Hand-over note after the customer visit

The customer is a dealer who supplies welding cells to small and mid-sized fabrication shops and wants a six-axis arc welding robot arm with a hollow wrist under his own name. We'd build 400 a year.

What he needs:
- Payload 6 kg, with its centre up to 200 mm from the wrist's bend axis and 100 mm off the twist axis. Reach 1,450 mm from the waist axis to the wrist centre.
- It also carries its own 6 kg wire feeder, which bolts down on four M8, 260 x 70 mm apart.
- The 25 mm torch cable runs inside forearm and wrist, since hanging cables catch on jigs.
- The wrist works between clamps: 220 mm wide at most.
- Speed: 150 degrees a second on the three main axes, 300 on the wrist's three. The waist swings 300 degrees in all.
- Repeatability 0.1 mm.
- Three years of single-shift work, 6,000 hours of motion, before a gearbox is touched.
- Floor fixing: four M16 anchors on a 300 mm square, as in his existing cells.
- Tool face for the torch mounts he stocks: 55 mm spigot, 45 mm bore, six M4 on a 76 mm circle.
- A knocked torch must stop the robot.
- It keeps its zero through six months unplugged.
- Spatter and grinding dust: IP54. Supply 220 V, from a separate control cabinet. ISO 10218-1 applies.
- Folded for shipping: 950 long, 500 wide, 1,150 high at most, and under 175 kg. Customers lift it off the pallet with a shop crane.

Our shop has machining centres, lathes, a router, sheet-metal and welding bays, printers and a paint line. Outside firms do casting, forging, moulding, extrusion, gear cutting, heat treatment and coating of every usual kind, and the industrial trade supplies standard components.

The designer's answer:

## What the stretched arm asks

The worst static case is the arm straight out and level, with payload and feeder. I set the links at 585 mm for the upper arm, 200 mm of rise at the elbow and 690 mm to the wrist. With the shoulder 150 mm ahead of the waist, reach is 150 + 585 + √(200² + 690²) = 1,453 mm.

With estimated masses, the moment about the shoulder (J2) is 14 kg × 0.27 m, 17 × 0.64, feeder 6 × 0.78, forearm 13 × 1.0, wrist 5 × 1.35 and payload 6 × 1.50. That makes 48 kg m, or about 470 N m. The elbow (J3) sees about 180 N m. At the wrist the payload gives 6 × 9.81 × 0.2 = 12 N m in bending and 6 N m in twist.

A repeatability of 0.1 mm at 1,450 mm is 14 seconds of arc, so the main axes need gearboxes with very little play.

## Where the elbow's motor sits

A parallelogram would let the elbow's motor and gearbox, 7.2 kg, sit at the shoulder and take 41 N m off J2. But folded to stretched is already 140 degrees of elbow travel. A parallelogram locks at 180 and is weak well before that, so nothing would be left for working close in. I put the drive in the elbow and get 232 degrees. The upper arm lies on one side only, so the forearm folds back past it.

## A wrist that fits between clamps

Motors in line with the wrist's gearboxes would be simplest. Each gearbox ends about 72 mm from the middle and each motor is 108 mm long, so the wrist would be 360 mm wide against 220 allowed. Instead, both 200 W motors lie across the hump of the forearm, 270 and 355 mm behind the bend axis, and drive by toothed belts under side covers. The width is 188 mm.

The J5 gearbox carries the wrist on one side and an 85 x 110 ball bearing on the other. The J6 gearbox also lies on the bend axis and turns the hollow tool shaft through a 24:36 bevel pair. Bending J5 therefore turns J6 too, and the controller must cancel that.

## A clear way for the torch cable

An in-line motor would block the roll axis. The 400 W J4 motor stands 114 mm beside it and drives a hollow strain-wave unit by belt. A black-anodised tube lines that unit's bore and leaves 29 mm for the 25 mm cable. The wrist's own tube has a 44 mm bore.

## Torque, axis by axis

| Axis | Motor | Total ratio | Needed, static | Rated / peak, N m | Speed, deg/s |
|---|---|---|---|---|---|
| J1 | 1 kW | 113 | none | 360 / 1,080 | 175 |
| J2 | 1.5 kW | 121 | 470 | 412 / 1,029 | 175 |
| J3 | 750 W | 121 | 180 | 230 / 612 | 185 |
| J4 | 400 W | 93.5 | 13, plus at most 16 for the forearm's and wrist's own weight | 76 / 216 | 330 |
| J5 | 200 W | 59.5 | 12, plus about 2 for the wrist's own weight | 25 / 56 | 360 |
| J6 | 200 W | 54 | 6 | 13 / 24 | 600 |

J1 to J3 use cycloidal reducers and J4 to J6 strain-wave units. J1 only has to accelerate: with some 64 kg m² stretched out, and about 14 more for the motor's rotor and the gears, 1,080 N m gives 14 rad/s² and full speed in about 0.2 s.

J2 is the tight one. Its motor gives 6 × 121 × 0.8 = 580 N m without a break, but its reducer is rated 412 for 6,000 hours. That overloads it near full reach, so J2 must get a reducer rated for at least 520 N m over those hours, a tenth above the 470 because the masses are estimated. It needs a larger collar and arm hub, whose weight has to be added up against the 175 kg allowed.

Nine M10 screws of class 12.9 clamp the arm to the J2 carrier. By friction they hold 9 × 38 kN × 0.15 × 48 mm = 2,460 N m, over twice the peak. A steel ring spreads their load over the aluminium.

## Iron below the shoulder, aluminium beyond it

Base, gear housing and turntable are ductile iron, where weight does no harm. Everything beyond J2 that is cast is A356, because J2 has no torque to spare.

All are sand castings. Milling the upper arm from solid would start from a slab of at least 736 x 210 x 89 mm, 37 kg, for an arm of about 8 kg. Dies for links this size make little sense at 400 a year, while sand cores give closed boxes with cable room inside. The shapes need 2 degrees of draft on most walls and 3 mm of stock on machined faces.

The upper arm is a box about 112 x 62 mm with 7 mm walls. J2's peak torque stresses it to about 20 MPa. Sand-cast A356 endures some 60 if hardened to T6, which the model must still call for. The edges of the cable windows, which J1's peak loads by bending the arm sideways, are still to be worked out. Both its reducer seats are cut in one set-up so that J2 and J3 stay parallel. The arm is longer than our mill's travel and goes on the router with light cuts.

Flat covers and plates are laser-cut, round parts are turned, and the pinions and centre gear of J1 to J3 are hobbed and case-hardened.

## Cables that turn with the waist

A hollow J1 reducer lets the harness rise through a guard tube of 36 mm bore. The trunks arrive tested, with their plugs on. The 26 mm plug goes first, and the 22 mm one then passes beside a 13 mm cable, taking 35 mm. Each trunk has at least 600 mm free, so 165 degrees of waist travel twists it 275 degrees a metre; the cable is made for 360. Clamps on turntable and upper arm, and gripping entry frames at shoulder and elbow, keep pull off the plugs. The wrist motors' leads coil round the spool that joins J4 to the forearm.

## Stops, memory and a knocked torch

All six motors have brakes that fall in when power is cut. J1 to J3 also have cast stops with rubber or polyurethane buffers just beyond the software limits; J4 to J6 rely on the software alone. ISO 10218-1 wants the stops to halt the loaded arm at full speed, which isn't shown: J1 brings ½ × 78 × 3.05² = 360 J, and buffers, lugs and dogs must be sized for such blows. The torch sits on a bought mount whose collision switch opens a safety input. Its lead still runs outside the arm.

Two 2.7 Ah lithium cells keep the encoders' turn counts. At 0.3 mA one lasts 9,000 hours, about a year. They come out on a small hatch at the rear of the base.

## Order of assembly and service

Waist gearing and turntable go onto the base first, and the J1 motor is lowered in from above. Then come the J2 reducer, arm and motor. Elbow, forearm and wrist are built on a bench and joined to the arm at J3. The harness is pulled in next, and split entry frames close round it. Covers, feeder plate and torch mount go on last.

Belts are reached under three covers, and the motors slide to tension them. Grease goes in through screw plugs. For lifting, one M10 eye fits the collar and two M8 eyes replace the feeder plate's front screws, slung from a spreader 700 mm wide. Eyes and spreader must still be added to the model's pieces.

## Check against the brief

- Payload and feeder: carried by every axis, except J2's life rating below.
- Reach: met, 1,453 mm.
- Speeds: met, 175 or more on the main axes and 330 or more on the wrist. Waist travel: met, 330 degrees.
- 6,000 hours: missed at full reach. J2 passes its rating beyond about 1,300 mm, by 14% at full reach. Held there all the time, life falls to about 6,000 × (412/470)^(10/3) = 3,900 hours. The other reducers' life is to be tested.
- Repeatability: to be tested.
- Wrist width: met, 188 mm. Torch cable: met, 29 mm at the narrowest; with the switch's lead beside it, to be tested.
- Anchors, tool face and feeder bolts: met as given.
- Folded size: met, about 820 x 370 x 1,005 mm.
- Mass: about 155 kg by estimate, to be weighed. Crane lift: to be proved with a test load.
- Zero kept for six months: met on one fresh cell, with 4,400 of its 9,000 hours. Nights and weekends with the cabinet off drain it too, so the manual must say when to change cells.
- Torch collision stop, IP54 and ISO 10218-1: to be tested and assessed with the cabinet.
- 220 V: met.

Other weak spots: small voids may remain in the forearm's near prong and the wrist housing's top, so the first castings are X-rayed there. The strain-wave units' sizes must be checked against the supplier's drawings. The slim J6 seal is moulded to order. The collision switch's lead hangs outside the arm and could catch on a jig, just what the brief wants to avoid. It must become a 3 mm lead that enters by a notch in the torch adapter and runs beside the torch cable, where 25 + 3 = 28 mm passes the 29 mm tube; whether both slide freely with 1 mm to spare, and how the lead wears there as the wrist turns, has to be tested.

Still open, as the model that follows has neither change:

- J2's reducer, with collar and hub: holds up release, because the castings depend on it.
- The switch's lead: doesn't hold up the castings, but must be settled before the first robot is delivered.

The sums for the stops and the arm's windows, and the call for T6, hold up the castings as well.

design.py (build123d, millimetres) builds the pieces and their assembly, and ends with product, the parts list, where each made piece names the folder of its shop programs. Its other words: bodies: what moves as one, the first standing still; joins: how the copies of a body hold; joints: a tree, each at 0 in the pose drawn; couples: gears, screws, belts and cables; cables: drawn only; order: each copy with the way it comes from, and how far; show: about six seconds of the product at work; stands: false if it is held, hung or bolted down; mounted: what a wall, door or bench holds; carries: the load of its use; yearly: how many are made in a year; spec: the ratings, loads, sizes and flows of such a product; drives: what moves each axis; tools: tool points with their payload. Part 1 of 5:

FILE: design.py
"""Six-axis arc welding robot with a hollow wrist: 6 kg, 1450 mm reach, folded for shipping."""

import math
from collections import namedtuple
from functools import cache

from build123d import *


Round = namedtuple("Round", "u v r")  # a hub that an outline wraps round; a negative radius is hollow


def ring(count, pcd, start=0, centre=(0, 0)):
    """Places on a bolt circle."""
    return [polar(pcd / 2, start + k * 360 / count, centre) for k in range(count)]


def polar(radius, angle, centre=(0, 0)):
    return (centre[0] + radius * math.cos(math.radians(angle)), centre[1] + radius * math.sin(math.radians(angle)))


def grid(us, vs):
    return [(u, v) for u in us for v in vs]


def oblong(u0, v0, u1, v1, r=0):
    return [(u0, v0, r), (u1, v0, r), (u1, v1, r), (u0, v1, r)]


def swung(spot, angle, centre=(0, 0)):
    """A place on a link that stands at that angle on centre."""
    return polar(spot[1], angle + 90, polar(spot[0], angle, centre))


def centres(teeth_a, teeth_b, length):
    """Centre distance of two pulleys under a 5M belt of that length."""
    free, step = length - (teeth_a + teeth_b) * BELT_PITCH / 2, (teeth_a - teeth_b) * BELT_PITCH / math.pi
    return (free + math.sqrt(free**2 - 2 * step**2)) / 4


# ---- Axes. The robot faces -x; the upper arm lies on the +y side.
SHOULDER_AHEAD, SHOULDER_HEIGHT = 150, 450
UPPER_ARM, ELBOW_RISE, FOREARM = 585, 200, 690
ARM_ANGLE, FOREARM_ANGLE = 20, 4  # above level, as folded
J2 = (-SHOULDER_AHEAD, SHOULDER_HEIGHT)
J3 = polar(UPPER_ARM, ARM_ANGLE, J2)
J4 = polar(ELBOW_RISE, 90 - FOREARM_ANGLE, J3)
J5 = polar(FOREARM, 180 - FOREARM_ANGLE, J4)
AXIS = [(0, 0)]

# ---- Shop sizes
STOCK, DRAFT = 3, 2  # on machined faces of castings; degrees
LEAD_IN, EDGE = 0.8, 0.5  # chamfers of seats and of turned edges
FIT, GRIP, TIGHT = 0.04, 0.08, 0.02  # play of a spigot in its H7 seat; oversize of a pressed one; undersize of a bearing's N7 seat
GASKET, GASKET_SHEET = 1, 1.2  # as fitted, as cut
BACKLASH, GRIND = 0.08, 0.1
PITCH = {3: 0.5, 4: 0.7, 5: 0.8, 6: 1, 8: 1.25, 10: 1.5, 16: 1.5}  # M16 is the fine thread of a screw plug
CLEAR = {3: 3.4, 4: 4.5, 5: 5.5, 6: 6.6, 8: 9, 10: 11}
HEAD = {3: 5.5, 4: 7, 5: 8.5, 6: 10, 8: 13, 10: 16}  # ISO 4762
WASHER = {4: (4.3, 9, 0.8), 5: (5.3, 10, 1), 8: (8.4, 16, 1.6), 10: (10.5, 20, 2)}  # ISO 7089
KEYWAY = {5: (3, 2.3), 6: (3.5, 2.8)}  # DIN 6885: depth in shaft and hub

# ---- Bought drives
Servo = namedtuple("Servo", "frame corner pilot pilot_length pcd screw flange shaft shaft_length key stator brake length cap power signal")
SERVO_1 = Servo(130, 84, 110, 5, 145, 8, 12, 22, 40, 6, 82, 122, 146, 84, 72, 134)  # the last six, except the cap's size: from the flange's face back
SERVO_2 = SERVO_1._replace(stator=112, brake=152, length=180, power=102, signal=166)
SERVO_3 = Servo(80, 52, 70, 3, 90, 6, 8, 19, 35, 6, 70, 108, 125, 70, 60, 98)
SERVO_4 = Servo(60, 40, 50, 3, 70, 5, 7, 14, 30, 5, 66, 104, 120, 54, 58, 96)
SERVO_5 = SERVO_4._replace(stator=56, brake=94, length=108, power=21, signal=87)
KEY_START, KEY_LENGTH, SLOT_SHORT = 9, {22: 25, 19: 20, 14: 16}, 4  # from the motor's face; DIN 6885, by shaft; a blind keyway ends that far before the shaft does
Cycloid = namedtuple("Cycloid", "flange flange_length pcd screw start spigot nose nose_end length carrier bore out_pcd out_screw module sleeve")
CYCLOID_2 = Cycloid(159, 14, 147, 6, 11.25, 130, 135, 40, 56, 118, 38, 96, 10, 1, 35)  # size 42N; lengths from the case's seat
CYCLOID_3 = Cycloid(133, 16, 123, 5, 0, 110, 112, 38, 53, 94, 32, 76, 8, 0.8, 30)  # size 25N
SPIGOT_LENGTH, PINION_TEETH, SPUR_TEETH, CYCLOID_PINS, PINION_SHIFT = 9, 15, 45, 40, 0.3
CYCLOID_RATIO = 1 + CYCLOID_PINS * SPUR_TEETH / PINION_TEETH
CRANKS, CARRIER_STEP, CARRIER_THREAD = (0, 120, 240), 21, 18  # degrees between the screws of a group; their depth
# Strain wave units of the hat type (SHF pattern): the flexspline's flange stands, and the circular spline turns and has 16 blind threads in its face
Wave = namedtuple("Wave", "size flange flange_length pcd screw length output out_pcd thread pilot cam hub bore ratio")
WAVE_4 = Wave(32, 142, 26, 132, 5, 48, 110, 100, 10, 58, 80, 45, 36, 50)
WAVE_5 = Wave(20, 90, 17, 84, 3, 29, 70, 62, 7, 46, 49, 30, 10, 50)
WAVE_6 = Wave(17, 80, 19, 74, 3, 26.5, 60, 54, 7, 38, 42, 30, 10, 30)
BELT_PITCH, BELT_WIDTH, BELT_LINE, BELT_BACK, BELT_START = 5, 9, 0.57, 1.6, 20  # HTD 5M; it starts that far from the motor's face
GROOVE_DEPTH, GROOVE_R, GROOVE_LIP, GROOVE_FLANK = 2.2, 1.6, 0.55, 7  # HTD 5M groove: depth, radii of bottom and lips, degrees of each flank
MOTOR_TEETH, J4_TEETH, WRIST_TEETH = 24, 44, 28
PULLEY_HUB, PULLEY_START, PULLEY_WIDTH, PULLEY_RIM, PULLEY_SPIGOT = 28, BELT_START - 2, 10.5, 1.5, 2
WRIST_PILOT, WRIST_PULLEY_SCREWS, WRIST_PULLEY_SEAT = 16, ring(4, 23, 45), 8.5
J4_BELT, J5_BELT, J6_BELT = 400, 685, 850
BEVEL_MODULE, BEVEL_PINION, BEVEL_WHEEL, BEVEL_FACE, BEVEL_SHIM = 2, 24, 36, 9, 0.5
POWER_D, SIGNAL_D = 13, 9  # trunk cables; one pair serves J1 and J2, another J3 to J6
TRUNK_PLUGS, WAIST_TRUNK_PLUGS, TRUNK_PLUG_LENGTH = (26, 18), (22, 18), 38  # round plugs of the arm's and the waist's pair; largest first, all pass the J1 guard
LEAD_PLUG, PLUG_NOSE, PLUG_BEAD = (11, 16), 5, 0.5  # the square plug of a motor's lead: width and length; how deep a plug enters its socket, and its latch catches
Entry = namedtuple("Entry", "at face window height lanes")  # a split frame that is closed round two trunks and screwed over their way
ENTRY_WALL, ENTRY_FOOT, ENTRY_EAR, ENTRY_GRIP = 3.5, 5, 11, 14
FLOOR_DOWEL, CARRIER_DOWEL, WRIST_DOWEL = (8, 20), (6, 16), (4, 10)  # they clock the turntable and the outputs of the joints; each stands half in either piece
PIN_SHANK, PIN_HEAD, PIN_NECK, PIN_LAND = 0.03, -0.01, 1, 0.25  # a diamond pin: shank u6, so that it never turns in its H7 hole, head g6, the length of the neck between them, the width of its lands in diameters
PLUG, GREASE_WAY, EARTH_SCREW, MARK = 10, 6, 5, (4, 2)  # threads and passages; a zero mark is a drilled dot so wide and deep

# ---- Travel from the folded pose, and the stops beyond it: cast dogs meet buffers on cast lugs
J1_RANGE, J2_RANGE, J3_RANGE = (-165, 165), (-5, 205), (-17, 215)  # beyond 218 the feeder plate would meet the upper arm
J1_OVERRUN, J2_OVERRUN, J3_OVERRUN = 1.5, 1.5, 0.5  # degrees until a buffer is touched
Buffer = namedtuple("Buffer", "d height thread stud")
J2_BUFFER, J3_BUFFER = Buffer(40, 20, 8, 12), Buffer(25, 12, 6, 10)

# ---- Base, about J1
BASE_R, BASE_TOP, PLINTH_R, PLINTH_TOP = 150, 144, 157, 12
ANCHORS = grid((-150, 150), (-150, 150))
ANCHOR_D, FOOT_R, FOOT_TOP, FOOT_SEAT = 18, 35, 30, 22
RIB_THICK, RIB_TOP, RIB_LINE = 8, 62, [(136, 41), (218, 25)]  # along both edges of a foot: distance along it and beside its middle
BOX_END, BOX_HALF, BOX_TOP, BOX_END_WALL = 235, 125, 128, 15
BOX_STEP = (6, 3)  # along both upper edges of the box: wide, deep
BOX_WINDOW = oblong(-98, 16, 98, 114, 10)
BOX_SCREWS = grid((-108, 108), (18, 112)) + grid((33,), (9, 120))
PANEL_OUTLINE, PANEL_THICK = oblong(-116, 2, 116, 127, 6), 4
Socket = namedtuple("Socket", "at cutout screws flange pins")
SOCKET_AT, SOCKET_PITCH, LEVER_WIDTH = (-36, 34), 62, 57  # the lower socket; the levers of a B housing stand outside its long sides
POWER_SOCKET = Socket((SOCKET_AT[0], SOCKET_AT[1] + SOCKET_PITCH), (82, 35), (103, 32), (113, 43), [(grid((-29, -19), (-10, 0, 10)), 4), (grid(range(-6, 30, 7), (-12, -4, 4, 12)), 1.6)])  # size 16B
SIGNAL_SOCKET = Socket(SOCKET_AT, (62, 35), (83, 32), (93, 43), [(grid(range(-18, 19, 6), range(-10, 11, 4)), 1.6)])  # size 10B, so that the plugs can't be swapped
SOCKETS = [POWER_SOCKET, SIGNAL_SOCKET]
BOARD_AT, BOARD_SIZE, BOARD_THICK, BOARD_SCREWS, STANDOFF = (24, 65), (66, 38), 1.6, grid((-28, 28), (-14, 14)), 10
HOLDER_AT, HOLDER_SCREWS, CELLS, EARTH_AT = (70, 65), grid((-18, 18), (0,)), grid((0,), (-11, 11)), (-86, 65)
HATCH_SIZE, HATCH_WINDOW, HATCH_SHEET, HATCH_SCREWS = (62, 90), (46, 62), 3, grid((-23, 23), (-38, 38))  # the cells come out on it
ENTRY_AT, ENTRY_SIZE = (141, 21), (66, 28)  # split grommet from the box to the hollow under the deck; it grips the trunks, and its hole passes their plugs
ENTRY_LEADS = [(7.5, POWER_D), (-7.5, POWER_D), (23, SIGNAL_D), (-23, SIGNAL_D)]
BASE_EARTH, BASE_ZERO = (0, 70), (0, 134)  # inside the box; in the wall under the turntable's lug
J1_DRAIN, J1_DRAIN_HEIGHT = (12, 64), 37  # from under the reducer through a rib of the deck to the far side
PANEL_INSIDE, PANEL_OUTSIDE = BOX_END + GASKET, BOX_END + GASKET + PANEL_THICK
SOCKET_SEAT, STANDOFF_END = PANEL_OUTSIDE + GASKET, PANEL_INSIDE - STANDOFF
DECK_UNDER, DECK_TOP, DRAINS = 30, 44, ring(8, 240, 22.5)
STOP_R, STOP_SPAN, STOP_TOP, DOG_UNDER, DOG_HALF = 172, (156, 188), 143, 131, 4.5  # the dog's flanks are radial, so many degrees from its middle
STOP_PAD, STOP_ANGLE = (30, 14, 12), 180 - J1_RANGE[1] - J1_OVERRUN - DOG_HALF  # a buffer's size; where its face lies
# J1: hollow cycloidal reducer of size 50C behind a spur stage
J1_CARRIER, J1_HOLLOW, J1_FLANGE, J1_SPIGOT, J1_SLEEVE = 150, 48, 222, 182, 90
J1_FLANGE_UNDER, J1_FLANGE_TOP, J1_CASE_TOP, J1_SLEEVE_TOP = 66, 92, 110, 117
J1_CARRIER_SCREWS, J1_CASE_SCREWS, J1_GEAR_SCREWS = ring(9, 118, 20), ring(8, 208, 22.5), ring(6, 78)
J1_DOWEL = polar(59, 0)
J1_MODULE, J1_PINION_TEETH, J1_GEAR_TEETH, J1_UNIT_RATIO = 1.5, 26, 90, 32.54
J1_GEAR_UNDER, J1_GEAR_TOP, J1_GEAR_SEAT, J1_BEARING_AT = 115, 130, 124.5, 134
J1_BEARING, J1_SEAL = (60, 78, 10), (42, 58, 7)  # bore, outside, width
J1_FLOAT = 0.5  # over the bearing's outer ring, since the reducer sets the centre gear's height
J1_MOTOR = (0, J1_MODULE * (J1_PINION_TEETH + J1_GEAR_TEETH) / 2)
GUARD_D, GUARD_BORE, GUARD_FLANGE, GUARD_THICK, GUARD_SCREWS = 42, 36, 76, 5, ring(4, 62, 45)
FLOOR_UNDER, FLOOR_TOP = 146, 158
FLOOR_OUTLINE = [Round(0, 0, BASE_R), (71, 134, 12), (71, 160, 12), (-71, 160, 12), (-71, 134, 12)]
FLOOR_SCREWS, FLOOR_DOWELS = [polar(134, a) for a in range(150, 391, 30)], ring(2, 268, 165)  # a round pin and a diamond pin
TERMINAL_1, TERMINAL_1_SIZE, TERMINAL_FOOT = (0, -72), (124, 48, 48), 8
WAIST_PLUGS, WAIST_INLETS, INLET_HEIGHT = grid((-33, -11, 11, 33), (-8,)), (-11, 13), 29  # the motors' sockets on top; the trunks' in the rear end
GUARD_TOP, J1_PLUGS = 162, [(66, -24), (-41, -38)]

# ---- Turntable, about J1
RIM_R, RIM_UNDER, RIM_TOP = 165, 152, 174
DRUM_R, DRUM_TOP = 147, 256
TUB_UNDER, TUB_WALL, TUB_NEAR, TUB_FAR = 184, 7, -110, 174
TUB_REAR = [(84, TUB_NEAR, 20), (134, -88, 30), (214, -88, 8), (217, 0, 100), (214, 86, 8), (124, 86, 8), (103, 110, 8), (100, TUB_FAR, 8)]
TUB_PLAN = [(-82, 0, 0), (-60, TUB_NEAR, 8), *TUB_REAR, (-76, TUB_FAR, 8)]
TUB_MOUTH = [(-48, -94, 8), (80, -94, 10), (130, -72, 20), (200, -72, 8), (200, 70, 8), (116, 70, 8), (88, 104, 8), (87, 157, 8),
             (-59, 157, 8), (-59, 122, 8), (-68, 104, 12), (-68, 70, 12), (-56, 48, 8), (-56, 28, 6), (-48, 18, 6)]  # the J1 motor lifts out through it
LID_HIGH, LID_LOW, LID_STEP, LID_SHEET = 311, 289, (44, 70), 2
LID_PLAN = [(-55, TUB_NEAR, 3), *TUB_REAR, (-76, TUB_FAR, 8), (-77, 42, 3), (-58, 42, 3), (-58, 24, 3), (-55, 18, 3)]
LID_SCREWS_HIGH, LID_SCREWS_LOW, LID_EARTH = [(-2, -102), (-66, 150)], [(92, 164), (180, -80), (180, 78)], (-2, 88)
LID_BEND = 6
LEAD_NOTCH = (-44, -16, 14)  # from, to, deep: the J2 leads pass under the lid
COLLAR_R, COLLAR_BORE, COLLAR_RIM, COLLAR_BACK = 95, 172, -18, 38
J2_MOTOR_FACE, J2_CASE_SEAT, J2_SEAL = 4, 29, (35, 47, 7)
J2_OUTLET, OUTLET_LEAN, J2_OUTLET_R = 6.5, 8, 48  # the grease outlet on the collar: its y, its lean, and where it meets the reducer
WAIST_CLAMP, WAIST_CLAMP_SEAT, WAIST_EARTH = (148, -34), TUB_UNDER + TUB_WALL + 10, (-149, 226)
ZERO_PIN = (128, -12)  # on the upper arm; it faces the collar's lug when the arm stands upright
COLLAR_LUG, LUG_FACE, LUG_THICK = (J2[0] - ZERO_PIN[1], J2[1] + ZERO_PIN[0]), 13, 11
RIM_LUG_HALF, RIM_LUG_FACE, RIM_LUG_TOP = 35, -176, 178
SPOOL_BOLTS, SPOOL_BOLT_HEAD, SPOOL_NUT = [(7, 293), (-12, 265)], -156, TUB_NEAR - WASHER[10][2]  # for the holder of the wire reel
HARNESS_FACE = 92
SHOULDER_ENTRY = Entry((-148, 254), HARNESS_FACE, (36, 28), 17, (-8, 9))
# The folded robot is hoisted by swivel eyes, one M10 in the collar's front and two M8 in place of the feeder plate's front screws. A sling runs from the collar and from
# the elbow to each end of a spreader 700 wide that lies across, 1500 above the feet; the centre of mass hangs 370 under the line of the eyes.
EYE_FACE, EYE_AT, EYE_PAD, EYE_THREAD, EYE_DEPTH = J2[0] - COLLAR_R - 0.5, 16, 30, 10, 18

# ---- Upper arm: x from J2 to J3
ARM_NEAR, ARM_PARTING, ARM_FAR, ARM_FLANGE, RING_THICK = 50, 57, 112, 16, 3
ARM_J3 = (UPPER_ARM, 0)
HEAD_WAY, HEAD_WAY_FLOOR = 160, ARM_NEAR + 2  # the hub is milled back where it passes the heads of J2's case screws
ARM_OUTLINE = [Round(0, 0, 85), (110, -74, 200), (320, -83, 1200), Round(*ARM_J3, 66), (455, 49, 200), (335, 33, 400), (205, 37, 400), (95, 74, 100)]
ARM_ROOM = [(108, -67, 14), (320, -76, 1200), (500, -64, 14), (500, 47, 14), (455, 42, 200), (335, 26, 400), (205, 30, 400), (108, 62, 14)]
ARM_WINDOWS = [[Round(x, -22, 23), Round(x + 55, -22, 23)] for x in (165, 372)]
ARM_CLAMPS, CLAMP_PITCH, CLAMP_SIZE, CABLE_PITCH = [(97, -22), (510, -22)], 44, (56, 19, 12), 15
CLAMP_SQUEEZE = 0.7
ELBOW_PIN, ARM_EARTH = (UPPER_ARM - 95, 0), (97, 22)
HEEL_ANGLE, HEEL_R, HEEL_FAR = -70, 118, 96  # the dog of J2 going back; going forward, the arm's own flank meets the buffer
FLANK_AT, HORN_FAR, J2_BUFFER_AT = 125, 94, 72  # where it does; y of the turntable's lug and of its buffers
DOG_ANGLES, DOG_R, DOG_WIDTH, DOG_TIP = (-25, 42), 87, 20, 23  # the dogs of J3: their faces, from the line to J2
J3_LUG_FAR, J3_BUFFER_AT = 48, 35

# ---- Elbow and forearm: x along J4 to the rear, from above J3
BARREL_R, BARREL_FRONT, BARREL_REAR = 80, -236, -39
J3_AT, HUB_R = (0, -ELBOW_RISE), 67
WEB_NEAR, WEB_FAR, J3_MOTOR_FACE, J3_RECESS, J3_SEAL = -35, 17, -10, 120, (30, 42, 7)
WEB_OUTLINE = [(-178, -40, 0), (-174, -116, 10), (-96, -202, 150), Round(*J3_AT, HUB_R), (64, -168, 20), (76, -146, 10), (76, -124, 5), (-46, -124, 6), (-46, -40, 0)]
WEB_POCKET = [(-158, -126, 6), (-106, -182, 6), (-88, -126, 6)]
SHELF_TOP, SHELF_PADS, SHELF_HOLES = -119, (-10, 67), (-24, 6)
J3_ZERO = (0, ELBOW_PIN[0] - UPPER_ARM - ELBOW_RISE)
J3_OUTLET, J3_OUTLET_R = (0, 12 - ELBOW_RISE), 42  # the grease outlet at the rear of the hub, and where it meets the reducer
J4_MOTOR = (-centres(MOTOR_TEETH, J4_TEETH, J4_BELT), 0)
CASE_FRONT, CASE_FLOOR, CASE_COVER = -80, -74, 5
CASE_OUTLINE = [(-153, -41, 10), (-82, -46, 20), Round(0, 0, BARREL_R), (-82, 46, 20), (-153, 41, 10)]
CASE_ROOM = [(-146, -32, 10), (-56, -35, 0), (-56, 35, 0), (-146, 32, 10)]
CASE_EARS, EAR_R = [polar(BARREL_R - 1, a) for a in (-90, 0, 90)], 6.5
CASE_SCREWS = grid((-138,), (-37, 37)) + grid((-82,), (-41, 41)) + CASE_EARS
J4_SEAT, J4_BEARING, J4_SEAL, J4_BORE = -94, (110, 140, 16), (110, 140, 12), 44
J4_PULLEY_SCREWS, J4_GUARD_SCREWS, J4_GUARD_D, J4_GUARD_BORE = ring(6, 40.5), ring(4, 52, 45), 32, 29
J4_TUBE_SEAL = (J4_GUARD_D, 47, 7)  # between spool and guard
COVER_INSIDE, COVER_OUTSIDE = BARREL_REAR + GASKET, BARREL_REAR + GASKET + CASE_COVER
SPOOL_DRUM, SPOOL_WAIST, SPOOL_FLANGE, SPOOL_PILOT = 29, 56, 8, 54
SPOOL_SCREWS, SPOOL_SINK = [polar(38, a) for a in (85, 135, 180, 210, 330, 0)], 13.5  # countersunk in the forearm; the first two are reached through plugs, the others along the torch cable's way
LEAD_R, LEAD_ANGLE, LEAD_HOLE, LEAD_GRIP = 40.5, 45, 22, 26  # the wrist motors' leads pass the spool in a split grommet, whose hole passes their plugs
SPOOL_LEAD, SPOOL_DOWEL = polar(LEAD_R, LEAD_ANGLE), polar(42, 270)
J4_DOWEL, J5_DOWEL = polar(WAVE_4.out_pcd / 2, 11.25), polar(WAVE_5.out_pcd / 2, 90)
J4_OUTPUT_HOLES, J5_OUTPUT_HOLES, J6_OUTPUT_HOLES = ring(16, WAVE_4.out_pcd, 22.5), ring(16, WAVE_5.out_pcd, -78.75), ring(16, WAVE_6.out_pcd)
J4_OUTPUT_SCREWS, J5_OUTPUT_SCREWS, J6_OUTPUT_SCREWS = J4_OUTPUT_HOLES[::2], J5_OUTPUT_HOLES[1:-1], J6_OUTPUT_HOLES[::2]  # the bevel wheel passes the lowest two of J5
JUNCTION_FACE, JUNCTION_FLOOR, JUNCTION_ROOM = -58, 6, oblong(-174, -111, -66, -80, 6)
WRIST_LEADS, LEAD_PITCH = (5, 6, 5, 6), 6.5  # diameters, from the rear: encoder and windings in turn
LEAD_LANES = [LEAD_PITCH * (1.5 - k) for k in range(len(WRIST_LEADS))]
LEAD_CLAMP_AT, LEAD_CLAMP_SEAT, LEAD_CLAMP_SIZE, LEAD_CLAMP_PITCH = (-146, -73.5), -38, (48, 9, 8), 39  # it holds them where they leave the junction box
LEAD_CLAMP_SCREWS, CHIMNEY_HALF = grid((LEAD_CLAMP_AT[0] - LEAD_CLAMP_PITCH / 2, LEAD_CLAMP_AT[0] + LEAD_CLAMP_PITCH / 2), LEAD_CLAMP_AT[1:]), 14
CHIMNEY = [(-53, -90, 0), (-28, -90, 0), (-28, -81, 0), (LEAD_CLAMP_SEAT, -79, 5), (LEAD_CLAMP_SEAT, -67, 5), (-24, -62, 0), (-53, -40, 0)]  # its edges are round under the leads
LINER_SPAN, LINER_R, LINER_THICK = (-193, -123), 74, 0.5  # wear tape on the barrel's bore
HAT_SPAN, HAT_FLANGE, HAT_DEPTH, HAT_HEIGHT, HAT_SHEET = (-180, -59), 15, 13, (-117, -62), 1.5
COMB_THICK, COMB_SQUEEZE = 6, 1.4  # of the grommets in the cover's ends
JUNCTION_SCREWS = grid((-189, -50), (-110, -88))
HAT_SEAT = JUNCTION_FACE - GASKET
TERMINAL_2, TERMINAL_2_SIZE, SOCKET_ROW = (-120, -96.5), (102, 26, 12), 6.5  # on the box's floor; two rows of sockets face the cover
TERMINAL_2_SCREWS = [(-45, SOCKET_ROW), (45, -SOCKET_ROW)]
ELBOW_SOCKETS = {**{f"wrist {k}": (LEAD_CLAMP_AT[0] + lane - TERMINAL_2[0], SOCKET_ROW * (-1) ** k) for k, lane in enumerate(LEAD_LANES)},
                 "J4 signal": (-2, SOCKET_ROW), "J4 power": (12, -SOCKET_ROW), "sensor": (-2, -SOCKET_ROW), "J3 power": (19, SOCKET_ROW), "J3 signal": (33, SOCKET_ROW)}
ELBOW_ENTRY = Entry(TERMINAL_2, WEB_FAR + STOCK + 0.5, (60, 28), 58, (14, -17))  # the trunks plug in from outside, under it
FEEDER_UNDER, FEEDER_THICK, FEEDER_PLAN = 87, 8, oblong(-229, -58, 58, 58, 12)
FEEDER_SCREWS, FEEDER_POSTS = grid((-129, -59), (-31, 31)), grid((-215, 45), (-35, 35))
POST_D, POST_HEIGHT = 15, 22
FEEDER_KG, FEEDER_CENTRE = 6, (-85, 0, 190)  # the wire feeder that the posts take

FORK_HALF, SLOT_HALF, SLOT_END = 68, 56, -492
RING_FACE, RING_FRONT = BARREL_FRONT - 1, -263
J5_AT = (-FOREARM, 0)
FORK_OUTLINE = [Round(*J5_AT, 66), (-612, -28, 60), (-430, 6, 300), (RING_FACE - 3, 6, 6), (RING_FACE - 3, 78, 8), (-306, 105, 15), (-450, 103, 15), (-628, 62, 90)]
BELLY = [(RING_FRONT + 4, 66, 72, 9), (-320, 66, 58, 9), (-380, 66, 51, 9), (-450, 66, 49, 9), (-540, 66, 56, 11), (-625, 64, 68, 12)]  # x, half width, depth, side wall
BELLY_TOP, BELLY_WALL = 8, 6
MOTOR_ROOM = [(-482, 15, 9), (-258, 15, 9), (-258, 75, 9), (-308, 95.5, 15), (-449, 94, 15), (-482, 86, 9)]
MOTOR_HOLLOW, HOLLOW_HALF = [(-486, 15, 6), (-259, 15, 6), (-259, 51, 4), (-248, 51, 4), (-248, 76, 6), (-307, 100, 15), (-450, 98, 15), (-486, 90, 6)], 48  # between the cheeks
BELT_RECESS = [(-612, -18, 12), (-494, 4, 12), (-494, 83, 12), (-612, 55, 12)]
COVER_SCREWS = [polar(61, 193, J5_AT), polar(61, -52, J5_AT), (-419, 11), (-245.5, 11.5), (-245.5, 74.5), (-438, 98), polar(61, 65, J5_AT)]
COVER_RIM, COVER_DEPTH, COVER_WALL, COVER_SLOPE = 6, 25, 4, 19
PULLEY_WAY, PULLEY_WAY_DEPTH = 56, 22  # the covers are milled inside, over the wrist's pulleys, to this depth from the rim
MOTOR_HEIGHT = 62
J5_MOTOR, J6_MOTOR = [(-FOREARM + math.sqrt(centres(MOTOR_TEETH, WRIST_TEETH, belt) ** 2 - MOTOR_HEIGHT**2), MOTOR_HEIGHT) for belt in (J5_BELT, J6_BELT)]
PLATE_SEAT, PLATE_THICK, PLATE_SCREWS, TENSION = 57, 5, grid((-42, 42), (-17, 17)), 1.5
PLATE_OUTLINE = [(-50, -24, 3), (-30, -30.5, 6), (30, -30.5, 6), (50, -24, 3), (50, 24, 3), (30, 30.5, 6), (-30, 30.5, 6), (-50, 24, 3)]
HUB_INNER, J5_SEAT, FORK_BEARING, FORK_SEAL, SEAL_STOP = 48, 55, (85, 110, 13), (85, 100, 5), 2
RING_INSIDE, ACCESS_PLUG = RING_FRONT + 4, 16

# ---- Wrist: about the crossing of J5 and J6, the tool downward
WRIST_TOP, WRIST_BOTTOM, WRIST_HALF, NECK_R, NECK_TOP = 60, -87, 46, 54, -61
WRIST_OUTLINE = [(-44, -65, 0), (44, -65, 0), (50, 38, 8), (34, WRIST_TOP, 8), (-38, WRIST_TOP, 8), (-50, 42, 8)]
WRIST_ROOM = [(-39, -30, 6), (39, -30, 6), (43, 36, 8), (31, 48, 6), (-33, 48, 6), (-43, 38, 8)]
CAP_FLANGE, CAP_D, CAP_BOTTOM, CAP_SCREWS = 8, 96, -107, ring(8, 98, 22.5)
FLANGE_FACE, FLANGE_D = -127, 84
FLANGE_PILOT, FLANGE_BORE, TOOL_SCREWS = 55, 45, ring(6, 76)
WRIST_BORE, WRIST_TUBE, TUBE_HEAD, TUBE_SEAT, TUBE_END = 44, 48, 56, 51, -104
J6_BEARING, J6_BEARING_AT, J6_SEAL = (70, 86, 8), -85, (75, 85, 7)  # the slim seal is moulded to order
TUBE_SEAL, TUBE_BUSH = (WRIST_TUBE, 56, 5), (52, 6)  # lip seal and guide bush between guard tube and tool flange
J5_OUTPUT_FACE, J5_WEB = J5_SEAT + WAVE_5.flange_length - WAVE_5.length, 4.5  # the wrist is screwed to the reducer from inside, through the journal's seat
JOURNAL_SPIGOT, JOURNAL_FLOOR, HUB_FLANGE, HUB_HEIGHT = 68, 6, 3, 4.5  # the journal carries the J6 reducer, and the hub its pinion
J6_SHAFT_TOP, J6_SHAFT_END, J6_SHAFT_BORE, WHEEL_SCREW_SEAT, PINION_SCREW_SEAT = -36, -90, 50, -46, -33
J6_WHEEL_SCREWS, FLANGE_SCREWS, FLANGE_SCREW_SEAT = ring(6, 60), ring(6, 63, 30), -110
FLANGE_DOWEL, TOOL_DOWEL, CLAMP_GAP = polar(31.5, 15), polar(38, 75), 0.2  # cap and flange bear on the bearing's rings and stand off by this gap
WRIST_PLUG, WRIST_BACK, WRIST_BOSS = (0, 30), 55, 14  # the bevel pair's grease plug, in a boss of the rear wall
WRIST_NOTCH, NOTCH_FLOOR = (17, 49), 37  # the upper corners of both sides are stepped back: where a step begins, and its face
TUBE_TOP, CAP_CORD, PRY_NOTCH = WRIST_TOP - 3, 3.5, polar(31, 60)  # the blanking cap lies flush, on an O-ring; a blade reaches under its rim
ADAPTER_D, ADAPTER_END, ADAPTER_SEAT = 90, -153, -148
SENSOR_SCREWS, SENSOR_SEAT, SENSOR_DOWEL, SENSOR_PILOT = ring(4, 53, 45), ADAPTER_END - 11, polar(32, 90), 4  # the torch mount comes off by these, and goes back as it stood
SENSOR_END, NOSE_END, TORCH_TIP = -209, -264, -274


# ---- Outlines and features


def corners(outline, inset=0.0, least=1):
    """An anticlockwise outline of corners (u, v, radius) and hubs, moved in by inset, as (start, end, centre, signed radius) of each bend."""
    def normal(a, b):
        ra, rb = (p.r if isinstance(p, Round) else 0 for p in (a, b))
        angle = math.atan2(b[1] - a[1], b[0] - a[0]) - math.acos((ra - rb) / math.dist(a[:2], b[:2]))
        return complex(math.cos(angle), math.sin(angle))

    bends = []
    for before, point, after in zip(outline[-1:] + outline[:-1], outline, outline[1:] + outline[:1]):
        n0, n1, centre = normal(before, point), normal(point, after), complex(*point[:2])
        if isinstance(point, Round):
            radius = point.r - inset
        else:
            turn = n1 / n0
            radius = point[2] and (max(point[2] - inset, least) if turn.imag > 0 else min(-point[2] - inset, -least))
            centre -= (inset + radius) * (n0 + n1) / (1 + turn.real)
        bends.append((centre + radius * n0, centre + radius * n1, centre, radius))
    return bends


def level(axis, at):
    """The plane square to an axis; its u and v are the other two coordinates, in the order x, y, z."""
    return {"X": Plane.YZ.offset(at), "Y": Plane.XZ.offset(-at), "Z": Plane.XY.offset(at)}[axis]


def sketch(outline, axis="Z", at=0.0, inset=0.0):
    if len(outline) == 1:
        return Face(Wire.make_circle(outline[0].r - inset, level(axis, at).shift_origin(point(axis, outline[0][:2], at))))
    plane, bends, edges = level(axis, at), corners(outline, inset), []
    spot = lambda p: plane.from_local_coords((p.real, p.imag))
    for (start, end, centre, radius), following in zip(bends, bends[1:] + bends[:1]):
        if abs(end - start) > 1e-6:
            bulge = (end - start) * (-1j if radius > 0 else 1j)
            edges.append(Edge.make_three_point_arc(spot(start), spot(centre + bulge / abs(bulge) * abs(radius)), spot(end)))
        if abs(following[0] - end) > 1e-6:
            edges.append(Edge.make_line(spot(end), spot(following[0])))
    return Face(Wire(edges))


def point(axis, spot, at):
    return level(axis, at).from_local_coords(spot)


def way(side):
    return Vector(*(float(side[0] + "1") * (side[1] == name) for name in "XYZ"))


def prism(outline, axis, start, end, inset=0.0):
    return Solid.extrude(sketch(outline, axis, start, inset), way("+" + axis) * (end - start))


def drafted(outline, axis, start, end, edge=0.0, draft=DRAFT, inset=0.0):
    """An outline drawn from start to end with draft, its far edge rounded."""
    lean = abs(end - start) * math.tan(math.radians(draft))
    with BuildPart() as block:
        loft([sketch(outline, axis, start, inset), sketch(outline, axis, end, inset + lean)], ruled=True)
        if edge:
            fillet(block.faces().sort_by(Axis((0, 0, 0), way("+" + axis) * (end - start)))[-1].edges(), edge)
    return block.part


def parted(outline, axis, near, far, edge=0.0, inset=0.0, parting=0):
    """The same to both sides of a parting plane; the outline holds at the farther end."""
    inset -= max(abs(near - parting), abs(far - parting)) * math.tan(math.radians(DRAFT))
    return drafted(outline, axis, parting, near, edge, inset=inset) + drafted(outline, axis, parting, far, edge, inset=inset)


def section(profile):
    """Half the section of a round piece, from corners (radius, height) or (radius, height, rounding)."""
    points = [(*p, 0)[:3] for p in profile]
    area = sum(a[0] * b[1] - b[0] * a[1] for a, b in zip(points, points[1:] + points[:1]))
    return sketch(points if area > 0 else points[::-1], "Y")


def turned(profile, axis="Z", centre=(0, 0)):
    along = way("+" + axis)
    return Solid.revolve(section(profile), 360, Axis.Z).moved(Location(Plane(point(axis, centre, 0), x_dir=level(axis, 0).x_dir, z_dir=along)))


def disc(d, axis, start, end, centre=(0, 0), bore=0):
    return turned([(bore / 2, start), (d / 2, start), (d / 2, end), (bore / 2, end)], axis, centre)


def slot(spot, half, r):
    """A slot along u."""
    return [Round(spot[0] - half, spot[1], r), Round(spot[0] + half, spot[1], r)]


def around(spot, width, height, r=0):
    return oblong(spot[0] - width / 2, spot[1] - height / 2, spot[0] + width / 2, spot[1] + height / 2, r)


def moved(spots, by):
    return [(u + by[0], v + by[1]) for u, v in spots]


def keep(origin, outward):
    """Cuts away all that lies beyond a slanted face."""
    split(bisect_by=Plane(origin, z_dir=outward), keep=Keep.BOTTOM)


# A machined feature. kind: face, pocket (spots is their outline), bore, seat (H7, with a lead-in), drill, ream, tap or sink (a countersink).
# side: where the tool comes from. top, floor: coordinates along that axis. cored: the hole that is there before.
Cut = namedtuple("Cut", "kind side spots d top floor cored", defaults=[0])
DRILL_TIP = math.tan(math.radians(20)) / 2  # a 140 degree point, in diameters


def pilot_floor(cut):
    """Where the full diameter of a tapped or reamed hole's drill ends."""
    return cut.floor - float(cut.side[0] + "1") * {"tap": 2.5 * PITCH.get(cut.d, 0), "ream": 1.5}.get(cut.kind, 0)


def pilot_d(cut):
    return round((cut.d - {"tap": PITCH.get(cut.d, 0), "ream": 0.2}.get(cut.kind, 0)) * 10 + 0.01) / 10


def pin_holes(spots, d, axis, start, end):
    """Plain through holes in the piece that is being built."""
    add([disc(d, axis, start, end, spot) for spot in spots], mode=Mode.SUBTRACT)


def machine(cuts, frame=Location()):
    """Takes the machined features out of the piece that is being built; slanted holes are given in a frame of their own."""
    for cut in cuts.values():
        axis, out, r = cut.side[1], float(cut.side[0] + "1"), cut.d / 2
        if cut.kind in ("face", "pocket"):
            extrude(sketch(cut.spots, axis, cut.floor), abs(cut.top - cut.floor), dir=way(cut.side), mode=Mode.SUBTRACT)
            continue
        profile = [(0, cut.top), *([(r + LEAD_IN, cut.top), (r, cut.top - out * LEAD_IN)] if cut.kind == "seat" else [(r, cut.top)]), (r, cut.floor)]
        if cut.kind == "sink":
            profile[-1] = (cut.cored / 2, cut.floor)
        if cut.kind in ("tap", "ream"):
            profile += [(pilot_d(cut) / 2, cut.floor), (pilot_d(cut) / 2, pilot_floor(cut))]
        profile.append((0, pilot_floor(cut) - out * pilot_d(cut) * DRILL_TIP * (cut.kind in ("drill", "tap", "ream"))))
        add([frame * turned(profile, axis, spot) for spot in cut.spots], mode=Mode.SUBTRACT)


def on(side, spot=(0, 0), at=0, turn=0):
    """The place on a face that looks to that side, with z out of the face."""
    return Location(Plane(point(side[1], spot, at), x_dir=level(side[1], 0).x_dir, z_dir=way(side))) * Rot(0, 0, turn)


def radial(side, spot, at, centre=(0, 0)):
    """The same, with x pointing away from centre."""
    return Location(Plane(point(side[1], spot, at), x_dir=point(side[1], spot, 0) - point(side[1], centre, 0), z_dir=way(side)))


def on_wall(spot, angle, axis, start, at):
    """The place on a wall that is drawn with draft from start; the wall passes through spot and looks out at that angle."""
    out, up = point(axis, polar(1, angle), 0), way("+" + axis)
    cos, sin = math.cos(math.radians(DRAFT)), math.sin(math.radians(DRAFT))
    return Location(Plane(point(axis, spot, start), x_dir=up * cos - out * sin, z_dir=out * cos + up * sin)) * Pos((at - start) / cos, 0, 0)


def buffer_seat(touch, angle, buffer, start, at):
    """The ends of a lug's face, anticlockwise, and the buffer's place on it; the buffer looks out at that angle and is met at touch."""
    middle, half = polar((at - start) * math.tan(math.radians(DRAFT)) - buffer.height, angle, touch), buffer.d / 2 + 3
    return [(*polar(half, angle + side, middle), 3.5) for side in (-90, 90)], on_wall(middle, angle, "Y", start, at)


def stud_hole(buffer):
    return Cut("tap", "+Z", AXIS, buffer.thread, 0, -buffer.stud - 2)


def dowel_hole(side, spots, dowel, face):
    """Reamed for half a dowel, from that face."""
    return Cut("ream", side, spots, dowel[0], face, face - float(side[0] + "1") * (dowel[1] / 2 + 0.5))


def zero_mark(side, spot, face):
    out = float(side[0] + "1")
    return Cut("drill", side, [spot], MARK[0], face + out, face - out * MARK[1])


Turned = namedtuple("Turned", "start outside inside")  # along z; each step is (diameter, where it ends)


def flank(start, steps, out):
    """The corners (radius, height) of a row of steps, chamfered; out is 1 for the outside and -1 for a bore."""
    points, sizes = [], [None, *(d for d, _ in steps), None]
    for (d, end), before, after in zip(steps, sizes, sizes[2:]):
        r, stands = d / 2, [d > 0 if other is None else d > 8 and out * (d - other) > 2 * EDGE for other in (before, after)]
        points += [(r - out * EDGE, start), (r, start + EDGE)] if stands[0] else [(r, start)]
        points += [(r, end - EDGE), (r - out * EDGE, end)] if stands[1] else [(r, end)]
        start = end
    return points


def stepped(piece):
    return section(flank(piece.start, piece.outside, 1) + flank(piece.start, piece.inside, -1)[::-1])


def through(spots, d, top, floor):
    """A drilled hole through a flange."""
    return Cut("drill", "+Z" if top > floor else "-Z", spots, d, top, floor + math.copysign(0.3, floor - top))


Gear = namedtuple("Gear", "module teeth shift start end")


def tip_d(gear):
    return gear.module * (gear.teeth + 2 + 2 * gear.shift)


def tooth_angle(module, teeth, shift, r, play=BACKLASH):
    """Half the angle that a 20 degree involute tooth takes at radius r."""
    involute, pressure = lambda angle: math.tan(angle) - angle, math.radians(20)
    thick, base = module * (math.pi / 2 + 2 * shift * math.tan(pressure)) - play, module * teeth / 2 * math.cos(pressure)
    return math.degrees(thick / module / teeth + involute(pressure) - involute(math.acos(min(base / r, 1))))


def toothed(gear):
    """The outline of a spur gear, with a tooth on x."""
    tip, pitch, edges = tip_d(gear) / 2, 360 / gear.teeth, []
    root = tip - 2.25 * gear.module
    foot = max(root, gear.module * gear.teeth / 2 * math.cos(math.radians(20)))
    for k in range(gear.teeth):
        spot = lambda r, side, step=0: polar(r, (k + step) * pitch + side * tooth_angle(*gear[:3], r))
        for side in (-1, 1):
            edges.append(Edge.make_three_point_arc(*(spot(r, side) for r in (foot, (foot + tip) / 2, tip))))
            edges += [Edge.make_line(spot(root, side), spot(foot, side))] if foot > root else []
        edges += [Edge.make_line(spot(tip, -1), spot(tip, 1)), Edge.make_line(spot(root, 1), spot(root, -1, 1))]
    return Face(Wire(edges)).moved(Pos(0, 0, gear.start))


def hob(gear):
    """Cuts the gaps between the teeth."""
    add(disc(tip_d(gear) + 1, "Z", gear.start, gear.end) - Solid.extrude(toothed(gear), (0, 0, gear.end - gear.start)), mode=Mode.SUBTRACT)


def keyway_top(servo):
    return servo.shaft / 2 + KEYWAY[servo.key][1]


def keyway(servo, start, end):
    extrude(sketch(oblong(0, -servo.key / 2, keyway_top(servo), servo.key / 2), "Z", start), end - start, dir=(0, 0, 1), mode=Mode.SUBTRACT)


def pulley_d(teeth):
    return round(teeth * BELT_PITCH / math.pi - 2 * BELT_LINE, 2)


def groove_flank(teeth, offset=0.0):
    """One side of the groove on x, or the line so far off it: its bottom, both ends of the straight flank, the middle of the lip and its end on the rim."""
    rim, along, across = pulley_d(teeth) / 2, Vector(polar(1, GROOVE_FLANK)), Vector(polar(1, GROOVE_FLANK + 90))
    foot = Vector(rim - GROOVE_DEPTH + GROOVE_R, 0)
    beside = foot + across * (GROOVE_R + GROOVE_LIP)
    lip = beside + along * (math.sqrt((rim - GROOVE_LIP) ** 2 - beside.dot(across) ** 2) - beside.dot(along))
    hollow = [foot + side * (GROOVE_R - offset) for side in (Vector(-1, 0), across)]
    return [(p.X, p.Y) for p in hollow + [lip + side.normalized() * (GROOVE_LIP + offset) for side in (-across, lip.normalized() - across, lip)]]


def grooves(teeth, start, end):
    """The grooves of an HTD 5M pulley: a round bottom, flanks that open outward, and lips rounded into the rim."""
    bottom, *left = groove_flank(teeth)
    right, clear = [(x, -y) for x, y in left], pulley_d(teeth) / 2 + 1
    with BuildSketch(Plane.XY.offset(start), mode=Mode.PRIVATE) as groove:
        with BuildLine():
            ThreePointArc(right[0], bottom, left[0])
            for side in (left, right):
                Line(*side[:2])
                ThreePointArc(*side[1:])
            Polyline(left[-1], (clear, left[-1][1]), (clear, right[-1][1]), right[-1])
        make_face()
    cutter = Solid.extrude(groove.sketch.face(), (0, 0, end - start))
    add([Rot(0, 0, k * 360 / teeth) * cutter for k in range(teeth)], mode=Mode.SUBTRACT)


def motor_screws(servo, centre):
    return ring(4, servo.pcd, 45, centre)


def case_screws(unit, centre):
    return ring(16, unit.pcd, unit.start, centre)


def carrier_screws(unit, centre):
    """Three groups of three, between the cranks."""
    return [polar(unit.out_pcd / 2, crank + 60 + step, centre) for crank in CRANKS for step in (-CARRIER_STEP, 0, CARRIER_STEP)]


def wave_screws(unit):
    return ring(12, unit.pcd, 15)


def carrier_dowel(unit, centre):
    return polar(unit.out_pcd / 2 - 1.5 * unit.out_screw, 180, centre)


def terminal_screws(centre, size):
    return moved(grid((6 - size[0] / 2, size[0] / 2 - 6), (0,)), centre)


def entry_flange(entry):
    return entry.window[0] + 2 * (ENTRY_WALL + ENTRY_EAR), entry.window[1] + 2 * ENTRY_WALL


def entry_screws(entry):
    return ring(2, entry_flange(entry)[0] - ENTRY_EAR)


def entry_lanes(entry):
    """Where the power and the signal trunk pass."""
    return moved(grid(entry.lanes, (0,)), entry.at)


def entry_seat(entry):
    return Cut("pocket", "+Y", around(entry.at, *(size + 3 for size in entry_flange(entry)), 7), 0, entry.face + STOCK + 1, entry.face)


# ---- Castings. Each is a body with its stock, less the rooms that cores leave, less its machined features.


def stop_flank(radius, side):
    """A point of the J1 stop lug's face, a buffer's thickness behind where the dog arrives."""
    return swung((radius, -side * STOP_PAD[2]), side * STOP_ANGLE)


def foot_rib(angle, side):
    """Slopes from the wall down to the tip of a foot."""
    (near, wide), (far, narrow) = RIB_LINE
    line = [Round(*swung((along, side * beside), angle), RIB_THICK / 2 + 1) for along, beside in ((near + 12, wide - 2), (far, narrow))]
    with BuildPart() as rib:
        add(drafted(line, "Z", FOOT_TOP - 9, RIB_TOP))
        keep((*polar(far, angle), FOOT_TOP - 3), (*polar(RIB_TOP - FOOT_TOP, angle), far - near - 12))
    return rib.part


STOP_PLACES = [on_wall(stop_flank(STOP_R, side), side * (STOP_ANGLE + 90), "Z", BOX_TOP - 1, STOP_TOP - STOP_PAD[1] / 2) * Rot(0, 0, 90) for side in (1, -1)]

@cache
def base_body():
    with BuildPart() as body:
        revolve(section([(0, -STOCK), (PLINTH_R, -STOCK), (PLINTH_R - 0.5, PLINTH_TOP, 2), (BASE_R + 3, PLINTH_TOP + 2, 2), (BASE_R, BASE_TOP + STOCK), (0, BASE_TOP + STOCK)]), Axis.Z)
        for x, y in ANCHORS:
            add(drafted([Round(x * 0.55, y * 0.55, 58), Round(x, y, FOOT_R)], "Z", -STOCK, FOOT_TOP, edge=7))
        add(drafted(oblong(70, -BOX_HALF - 2, BOX_END + 5.5, BOX_HALF + 2, 14), "Z", -STOCK, BOX_TOP - BOX_STEP[1], edge=5, draft=1.5))
        add(drafted(oblong(70, BOX_STEP[0] - BOX_HALF, BOX_END + 6, BOX_HALF - BOX_STEP[0], 14), "Z", -STOCK, BOX_TOP, edge=2.5, draft=1.5))
        add([foot_rib(angle, side) for angle, side in ((135, 1), (225, -1), (135, -1), (225, 1), (45, 1), (315, -1))])
        add(drafted([(*stop_flank(radius, side), 2.5) for radius, side in ((BASE_R - 2, -1), (STOP_SPAN[1] + 3, -1), (STOP_SPAN[1] + 3, 1), (BASE_R - 2, 1))], "Z", BOX_TOP - 1, STOP_TOP))  # stop lug
        well = [(0, DECK_TOP + STOCK), (71, DECK_TOP + STOCK, 2), (72, DECK_TOP + 9), (84, DECK_TOP + 9), (86, DECK_TOP - 3, 4), (BASE_R - 7, DECK_TOP - 3, 8), (BASE_R - 5, BASE_TOP + STOCK), (0, BASE_TOP + STOCK)]
        revolve(section([(r - 1.5 * (r > 100), *rest) for r, *rest in well]), Axis.Z, mode=Mode.SUBTRACT)
        add(drafted(oblong(J1_DRAIN[0] - 9, 80, J1_DRAIN[0] + 9, BASE_R - 3, 2), "Z", DECK_TOP - 4, DECK_TOP + 2))  # rib of the drain
    return body.part


@cache
def base_room():
    """Under the deck, and inside the connector box"""
    with BuildPart() as room:
        add(drafted(oblong(100, -BOX_HALF + 6, BOX_END - BOX_END_WALL, BOX_HALF - 6, 10), "Z", 7, BOX_TOP - 8, edge=5, draft=1.5))
        add(disc(2 * BASE_R + 3, "Z", 0, BOX_TOP), mode=Mode.SUBTRACT)
        add(prism(BOX_WINDOW, "X", BOX_END - 25, BOX_END + 12))
        revolve(section([(0, -10), (145, -10), (143, DECK_UNDER + 2, 8), (78, DECK_UNDER + 2, 3), (74, DECK_UNDER - STOCK), (0, DECK_UNDER - STOCK)]), Axis.Z)
        add(prism(around((0, ENTRY_AT[1]), *ENTRY_SIZE, 4), "X", 120, 165))
        add(prism(oblong(J1_DRAIN[0] - 9, J1_DRAIN[1], J1_DRAIN[0] + 9, BASE_R, 2), "Z", DECK_UNDER - 1, DECK_TOP), mode=Mode.SUBTRACT)  # the drain's rib runs into the deck's boss
    return room.part


BASE_CUTS = {
    "rim": Cut("bore", "+Z", AXIS, 2 * BASE_R + 6, BASE_TOP + STOCK + 1, BASE_TOP, 2 * BASE_R - 20),
    "carrier rim": Cut("bore", "+Z", AXIS, 176, DECK_TOP + 10, DECK_TOP + 6, 140),
    "carrier seat": Cut("seat", "+Z", AXIS, J1_CARRIER, DECK_TOP + 6, DECK_TOP),
    "anchor seats": Cut("bore", "+Z", ANCHORS, 36, FOOT_TOP + 1, FOOT_SEAT),
    "anchor holes": Cut("drill", "+Z", ANCHORS, ANCHOR_D, FOOT_SEAT, -0.3),
    "drains": Cut("drill", "+Z", DRAINS, 8, DECK_TOP, DECK_UNDER),
    "dowel": dowel_hole("+Z", [J1_DOWEL], CARRIER_DOWEL, DECK_TOP),
    "grease way": Cut("drill", "+Z", [J1_DRAIN], GREASE_WAY, DECK_TOP, J1_DRAIN_HEIGHT + 2),
    "underside": Cut("face", "-Z", oblong(-200, -200, 260, 200), 0, -STOCK - 1, 0),
    "screw seat": Cut("bore", "-Z", AXIS, 154, DECK_UNDER - STOCK - 1, DECK_UNDER),
    "guard seat": Cut("seat", "-Z", AXIS, GUARD_D, DECK_UNDER, DECK_TOP + 1),
    "carrier screws": Cut("drill", "-Z", J1_CARRIER_SCREWS, CLEAR[10], DECK_UNDER, DECK_TOP + 1),
    "guard screws": Cut("tap", "-Z", GUARD_SCREWS, 4, DECK_UNDER, DECK_UNDER + 9),
    "connector face": Cut("face", "+X", oblong(-150, -10, 150, 150), 0, BOX_END + 7, BOX_END),
    "connector screws": Cut("tap", "+X", BOX_SCREWS, 5, BOX_END, BOX_END - 8.5),
}


def base_wall(height):
    """The radius of the base's drafted wall."""
    return BASE_R + 3 * (BASE_TOP + STOCK - height) / (BASE_TOP + STOCK - PLINTH_TOP - 2)


DRAIN_FACE = math.sqrt(base_wall(J1_DRAIN_HEIGHT) ** 2 - J1_DRAIN[0] ** 2)
BASE_JIG = {
    "drain": Cut("drill", "+Y", [(J1_DRAIN[0], J1_DRAIN_HEIGHT)], 8, DRAIN_FACE + 1, J1_DRAIN[1] - 4),
    "drain plug": Cut("tap", "+Y", [(J1_DRAIN[0], J1_DRAIN_HEIGHT)], PLUG, DRAIN_FACE + 1, DRAIN_FACE - 13),
    "earth": Cut("tap", "+X", [BASE_EARTH], EARTH_SCREW, BASE_R + 2, BASE_R - 12),
    "zero hole": Cut("ream", "-Y", [BASE_ZERO], 8, -BASE_R - 1, 9 - BASE_R),  # for the pin of the gauge that is screwed to the turntable's lug
}


def make_base():
    with BuildPart() as base:
        add(base_body())
        add(base_room(), mode=Mode.SUBTRACT)
        machine(BASE_CUTS | BASE_JIG)
    return base.part


@cache
def gear_housing_body():
    """The turntable's floor: it carries the J1 motor and the reducer's case"""
    with BuildPart() as body:
        add(drafted(FLOOR_OUTLINE, "Z", FLOOR_TOP + STOCK, FLOOR_UNDER, inset=-STOCK))
        revolve(section([(0, J1_FLANGE_TOP - STOCK), (116, J1_FLANGE_TOP - STOCK), (118, FLOOR_UNDER, 3), (124, FLOOR_UNDER), (124, FLOOR_UNDER + 1), (0, FLOOR_UNDER + 1)]), Axis.Z)
        chamber = [(0, 80), (J1_SPIGOT / 2 - 2, 80), (J1_SPIGOT / 2 - 4, 140, 6), (47, 140, 3), (45, J1_BEARING_AT - 2), (0, J1_BEARING_AT - 2)]
        revolve(section(chamber), Axis.Z, mode=Mode.SUBTRACT)
    return body.part


HOUSING_CUTS = {
    "top": Cut("face", "+Z", oblong(-170, -170, 170, 180), 0, FLOOR_TOP + STOCK + 1, FLOOR_TOP),
    "motor seat": Cut("seat", "+Z", [J1_MOTOR], SERVO_1.pilot, FLOOR_TOP, FLOOR_TOP - SERVO_1.pilot_length - 1),
    "pinion room": Cut("bore", "+Z", [J1_MOTOR], 47, FLOOR_TOP - 5, J1_CASE_TOP + 2),
    "seal seat": Cut("seat", "+Z", AXIS, J1_SEAL[1], FLOOR_TOP, FLOOR_TOP - J1_SEAL[2]),
    "tube way": Cut("bore", "+Z", AXIS, 50, FLOOR_TOP - 6, J1_BEARING_AT - 3),
    "motor screws": Cut("tap", "+Z", motor_screws(SERVO_1, J1_MOTOR), 8, FLOOR_TOP, 137),
    "terminal screws": Cut("tap", "+Z", terminal_screws(TERMINAL_1, TERMINAL_1_SIZE), 4, FLOOR_TOP, FLOOR_TOP - 10),
    "grease plugs": Cut("tap", "+Z", J1_PLUGS, PLUG, FLOOR_TOP, 136),
    "dowels": Cut("ream", "+Z", FLOOR_DOWELS, FLOOR_DOWEL[0], FLOOR_TOP, FLOOR_UNDER - 2),
    "case face": Cut("bore", "-Z", AXIS, 240, J1_FLANGE_TOP - STOCK - 1, J1_FLANGE_TOP, 172),
    "case seat": Cut("seat", "-Z", AXIS, J1_SPIGOT, J1_FLANGE_TOP, J1_CASE_TOP + 1, 172),
    "bearing boss": Cut("bore", "-Z", AXIS, 96, J1_BEARING_AT - 3, J1_BEARING_AT),
    "bearing seat": Cut("seat", "-Z", AXIS, J1_BEARING[1], J1_BEARING_AT, J1_BEARING_AT + J1_BEARING[2] + J1_FLOAT),
    "bearing relief": Cut("bore", "-Z", AXIS, 72, J1_BEARING_AT + 9, J1_BEARING_AT + 12),
    "floor screws": through(FLOOR_SCREWS, CLEAR[8], FLOOR_UNDER, FLOOR_TOP),
    "case screws": Cut("tap", "-Z", J1_CASE_SCREWS, 8, J1_FLANGE_TOP, J1_FLANGE_TOP + 17),
}


def make_gear_housing():
    with BuildPart() as housing:
        add(gear_housing_body())
        add(prism(FLOOR_OUTLINE, "Z", FLOOR_UNDER, FLOOR_TOP + 5) + disc(2 * 130, "Z", 80, FLOOR_UNDER), mode=Mode.INTERSECT)
        machine(HOUSING_CUTS)
    return housing.part


SHOULDER_OUTLINE = [(-128, 200, 0), (-64, 200, 0), (-62, 400, 0), (-150, 450, 0), (-232, 410, 0), (-183, 236, 10)]
SHOULDER_FACET = Vector(-60, TUB_NEAR, 258), Vector(-0.28, -0.8, 0.53).normalized()
ARM_WAY = [(COLLAR_BACK - 4, 470, 0), (COLLAR_BACK, 288, 12), (130, 264, 0), (130, 470, 0)]  # where the upper arm swings past
ARM_BACK, ARM_FORWARD = ARM_ANGLE + J2_RANGE[0] - J2_OVERRUN, ARM_ANGLE + J2_RANGE[1] + J2_OVERRUN  # the upper arm on its buffers


def stop_horn():
    """The outline of the lug behind the shoulder, and the places of its two buffers"""
    (x0, z0, _), (x1, z1, _) = ARM_OUTLINE[-1], ARM_OUTLINE[-2]
    slope, lean = math.atan2(z1 - z0, x1 - x0), (J2_BUFFER_AT - ARM_PARTING) * math.tan(math.radians(DRAFT))
    flank = polar(-lean, math.degrees(slope) + 90, (FLANK_AT, z0 + (FLANK_AT - x0) * math.tan(slope)))
    back, back_place = buffer_seat(swung((HEEL_R, lean), ARM_BACK + HEEL_ANGLE, J2), ARM_BACK + HEEL_ANGLE + 90, J2_BUFFER, HORN_NEAR, J2_BUFFER_AT)
    front, front_place = buffer_seat(swung(flank, ARM_FORWARD, J2), ARM_FORWARD + math.degrees(slope) - 90, J2_BUFFER, HORN_NEAR, J2_BUFFER_AT)
    return [*back, *front, (front[1][0] + 12, HORN_UNDER, 4), (back[0][0] - 8, HORN_UNDER, 4)], [back_place, front_place]


HORN_NEAR, HORN_UNDER = COLLAR_BACK - 6, 275
HORN_OUTLINE, J2_BUFFER_PLACES = stop_horn()
J2_OUTLET_PLACE = Pos(J2[0], J2_OUTLET, COLLAR_LUG[1] - 21.5) * Rot(OUTLET_LEAN, 0, 0)
J2_OUTLET_CUTS = {"plug": Cut("tap", "+Z", AXIS, PLUG, 3, -13), "way": Cut("drill", "+Z", AXIS, GREASE_WAY, 0, J2[1] + J2_OUTLET_R - J2_OUTLET_PLACE.position.Z)}


def shoulder(wall=0):
    """The faceted bracket that leans forward from the drum to the collar, or the room inside it."""
    with BuildPart() as bracket:
        add(parted(SHOULDER_OUTLINE, "Y", TUB_NEAR + 1 + wall, HARNESS_FACE + (-10 if wall else STOCK), inset=wall))
        keep(SHOULDER_FACET[0] - SHOULDER_FACET[1] * wall, SHOULDER_FACET[1])
        add(prism(ARM_WAY, "X", -250, -50, inset=-wall), mode=Mode.SUBTRACT)
    return bracket.part


def above_lid(drop=0):
    """All that lies above the lid's seat, moved down by drop."""
    seat = [(-95, LID_HIGH, 0), (LID_STEP[0], LID_HIGH, 6), (LID_STEP[1], LID_LOW, 2), (240, LID_LOW, 0)]
    return prism([(x, z - drop, r) for x, z, r in seat] + [(240, 345, 0), (-95, 345, 0)], "Y", -130, 190)
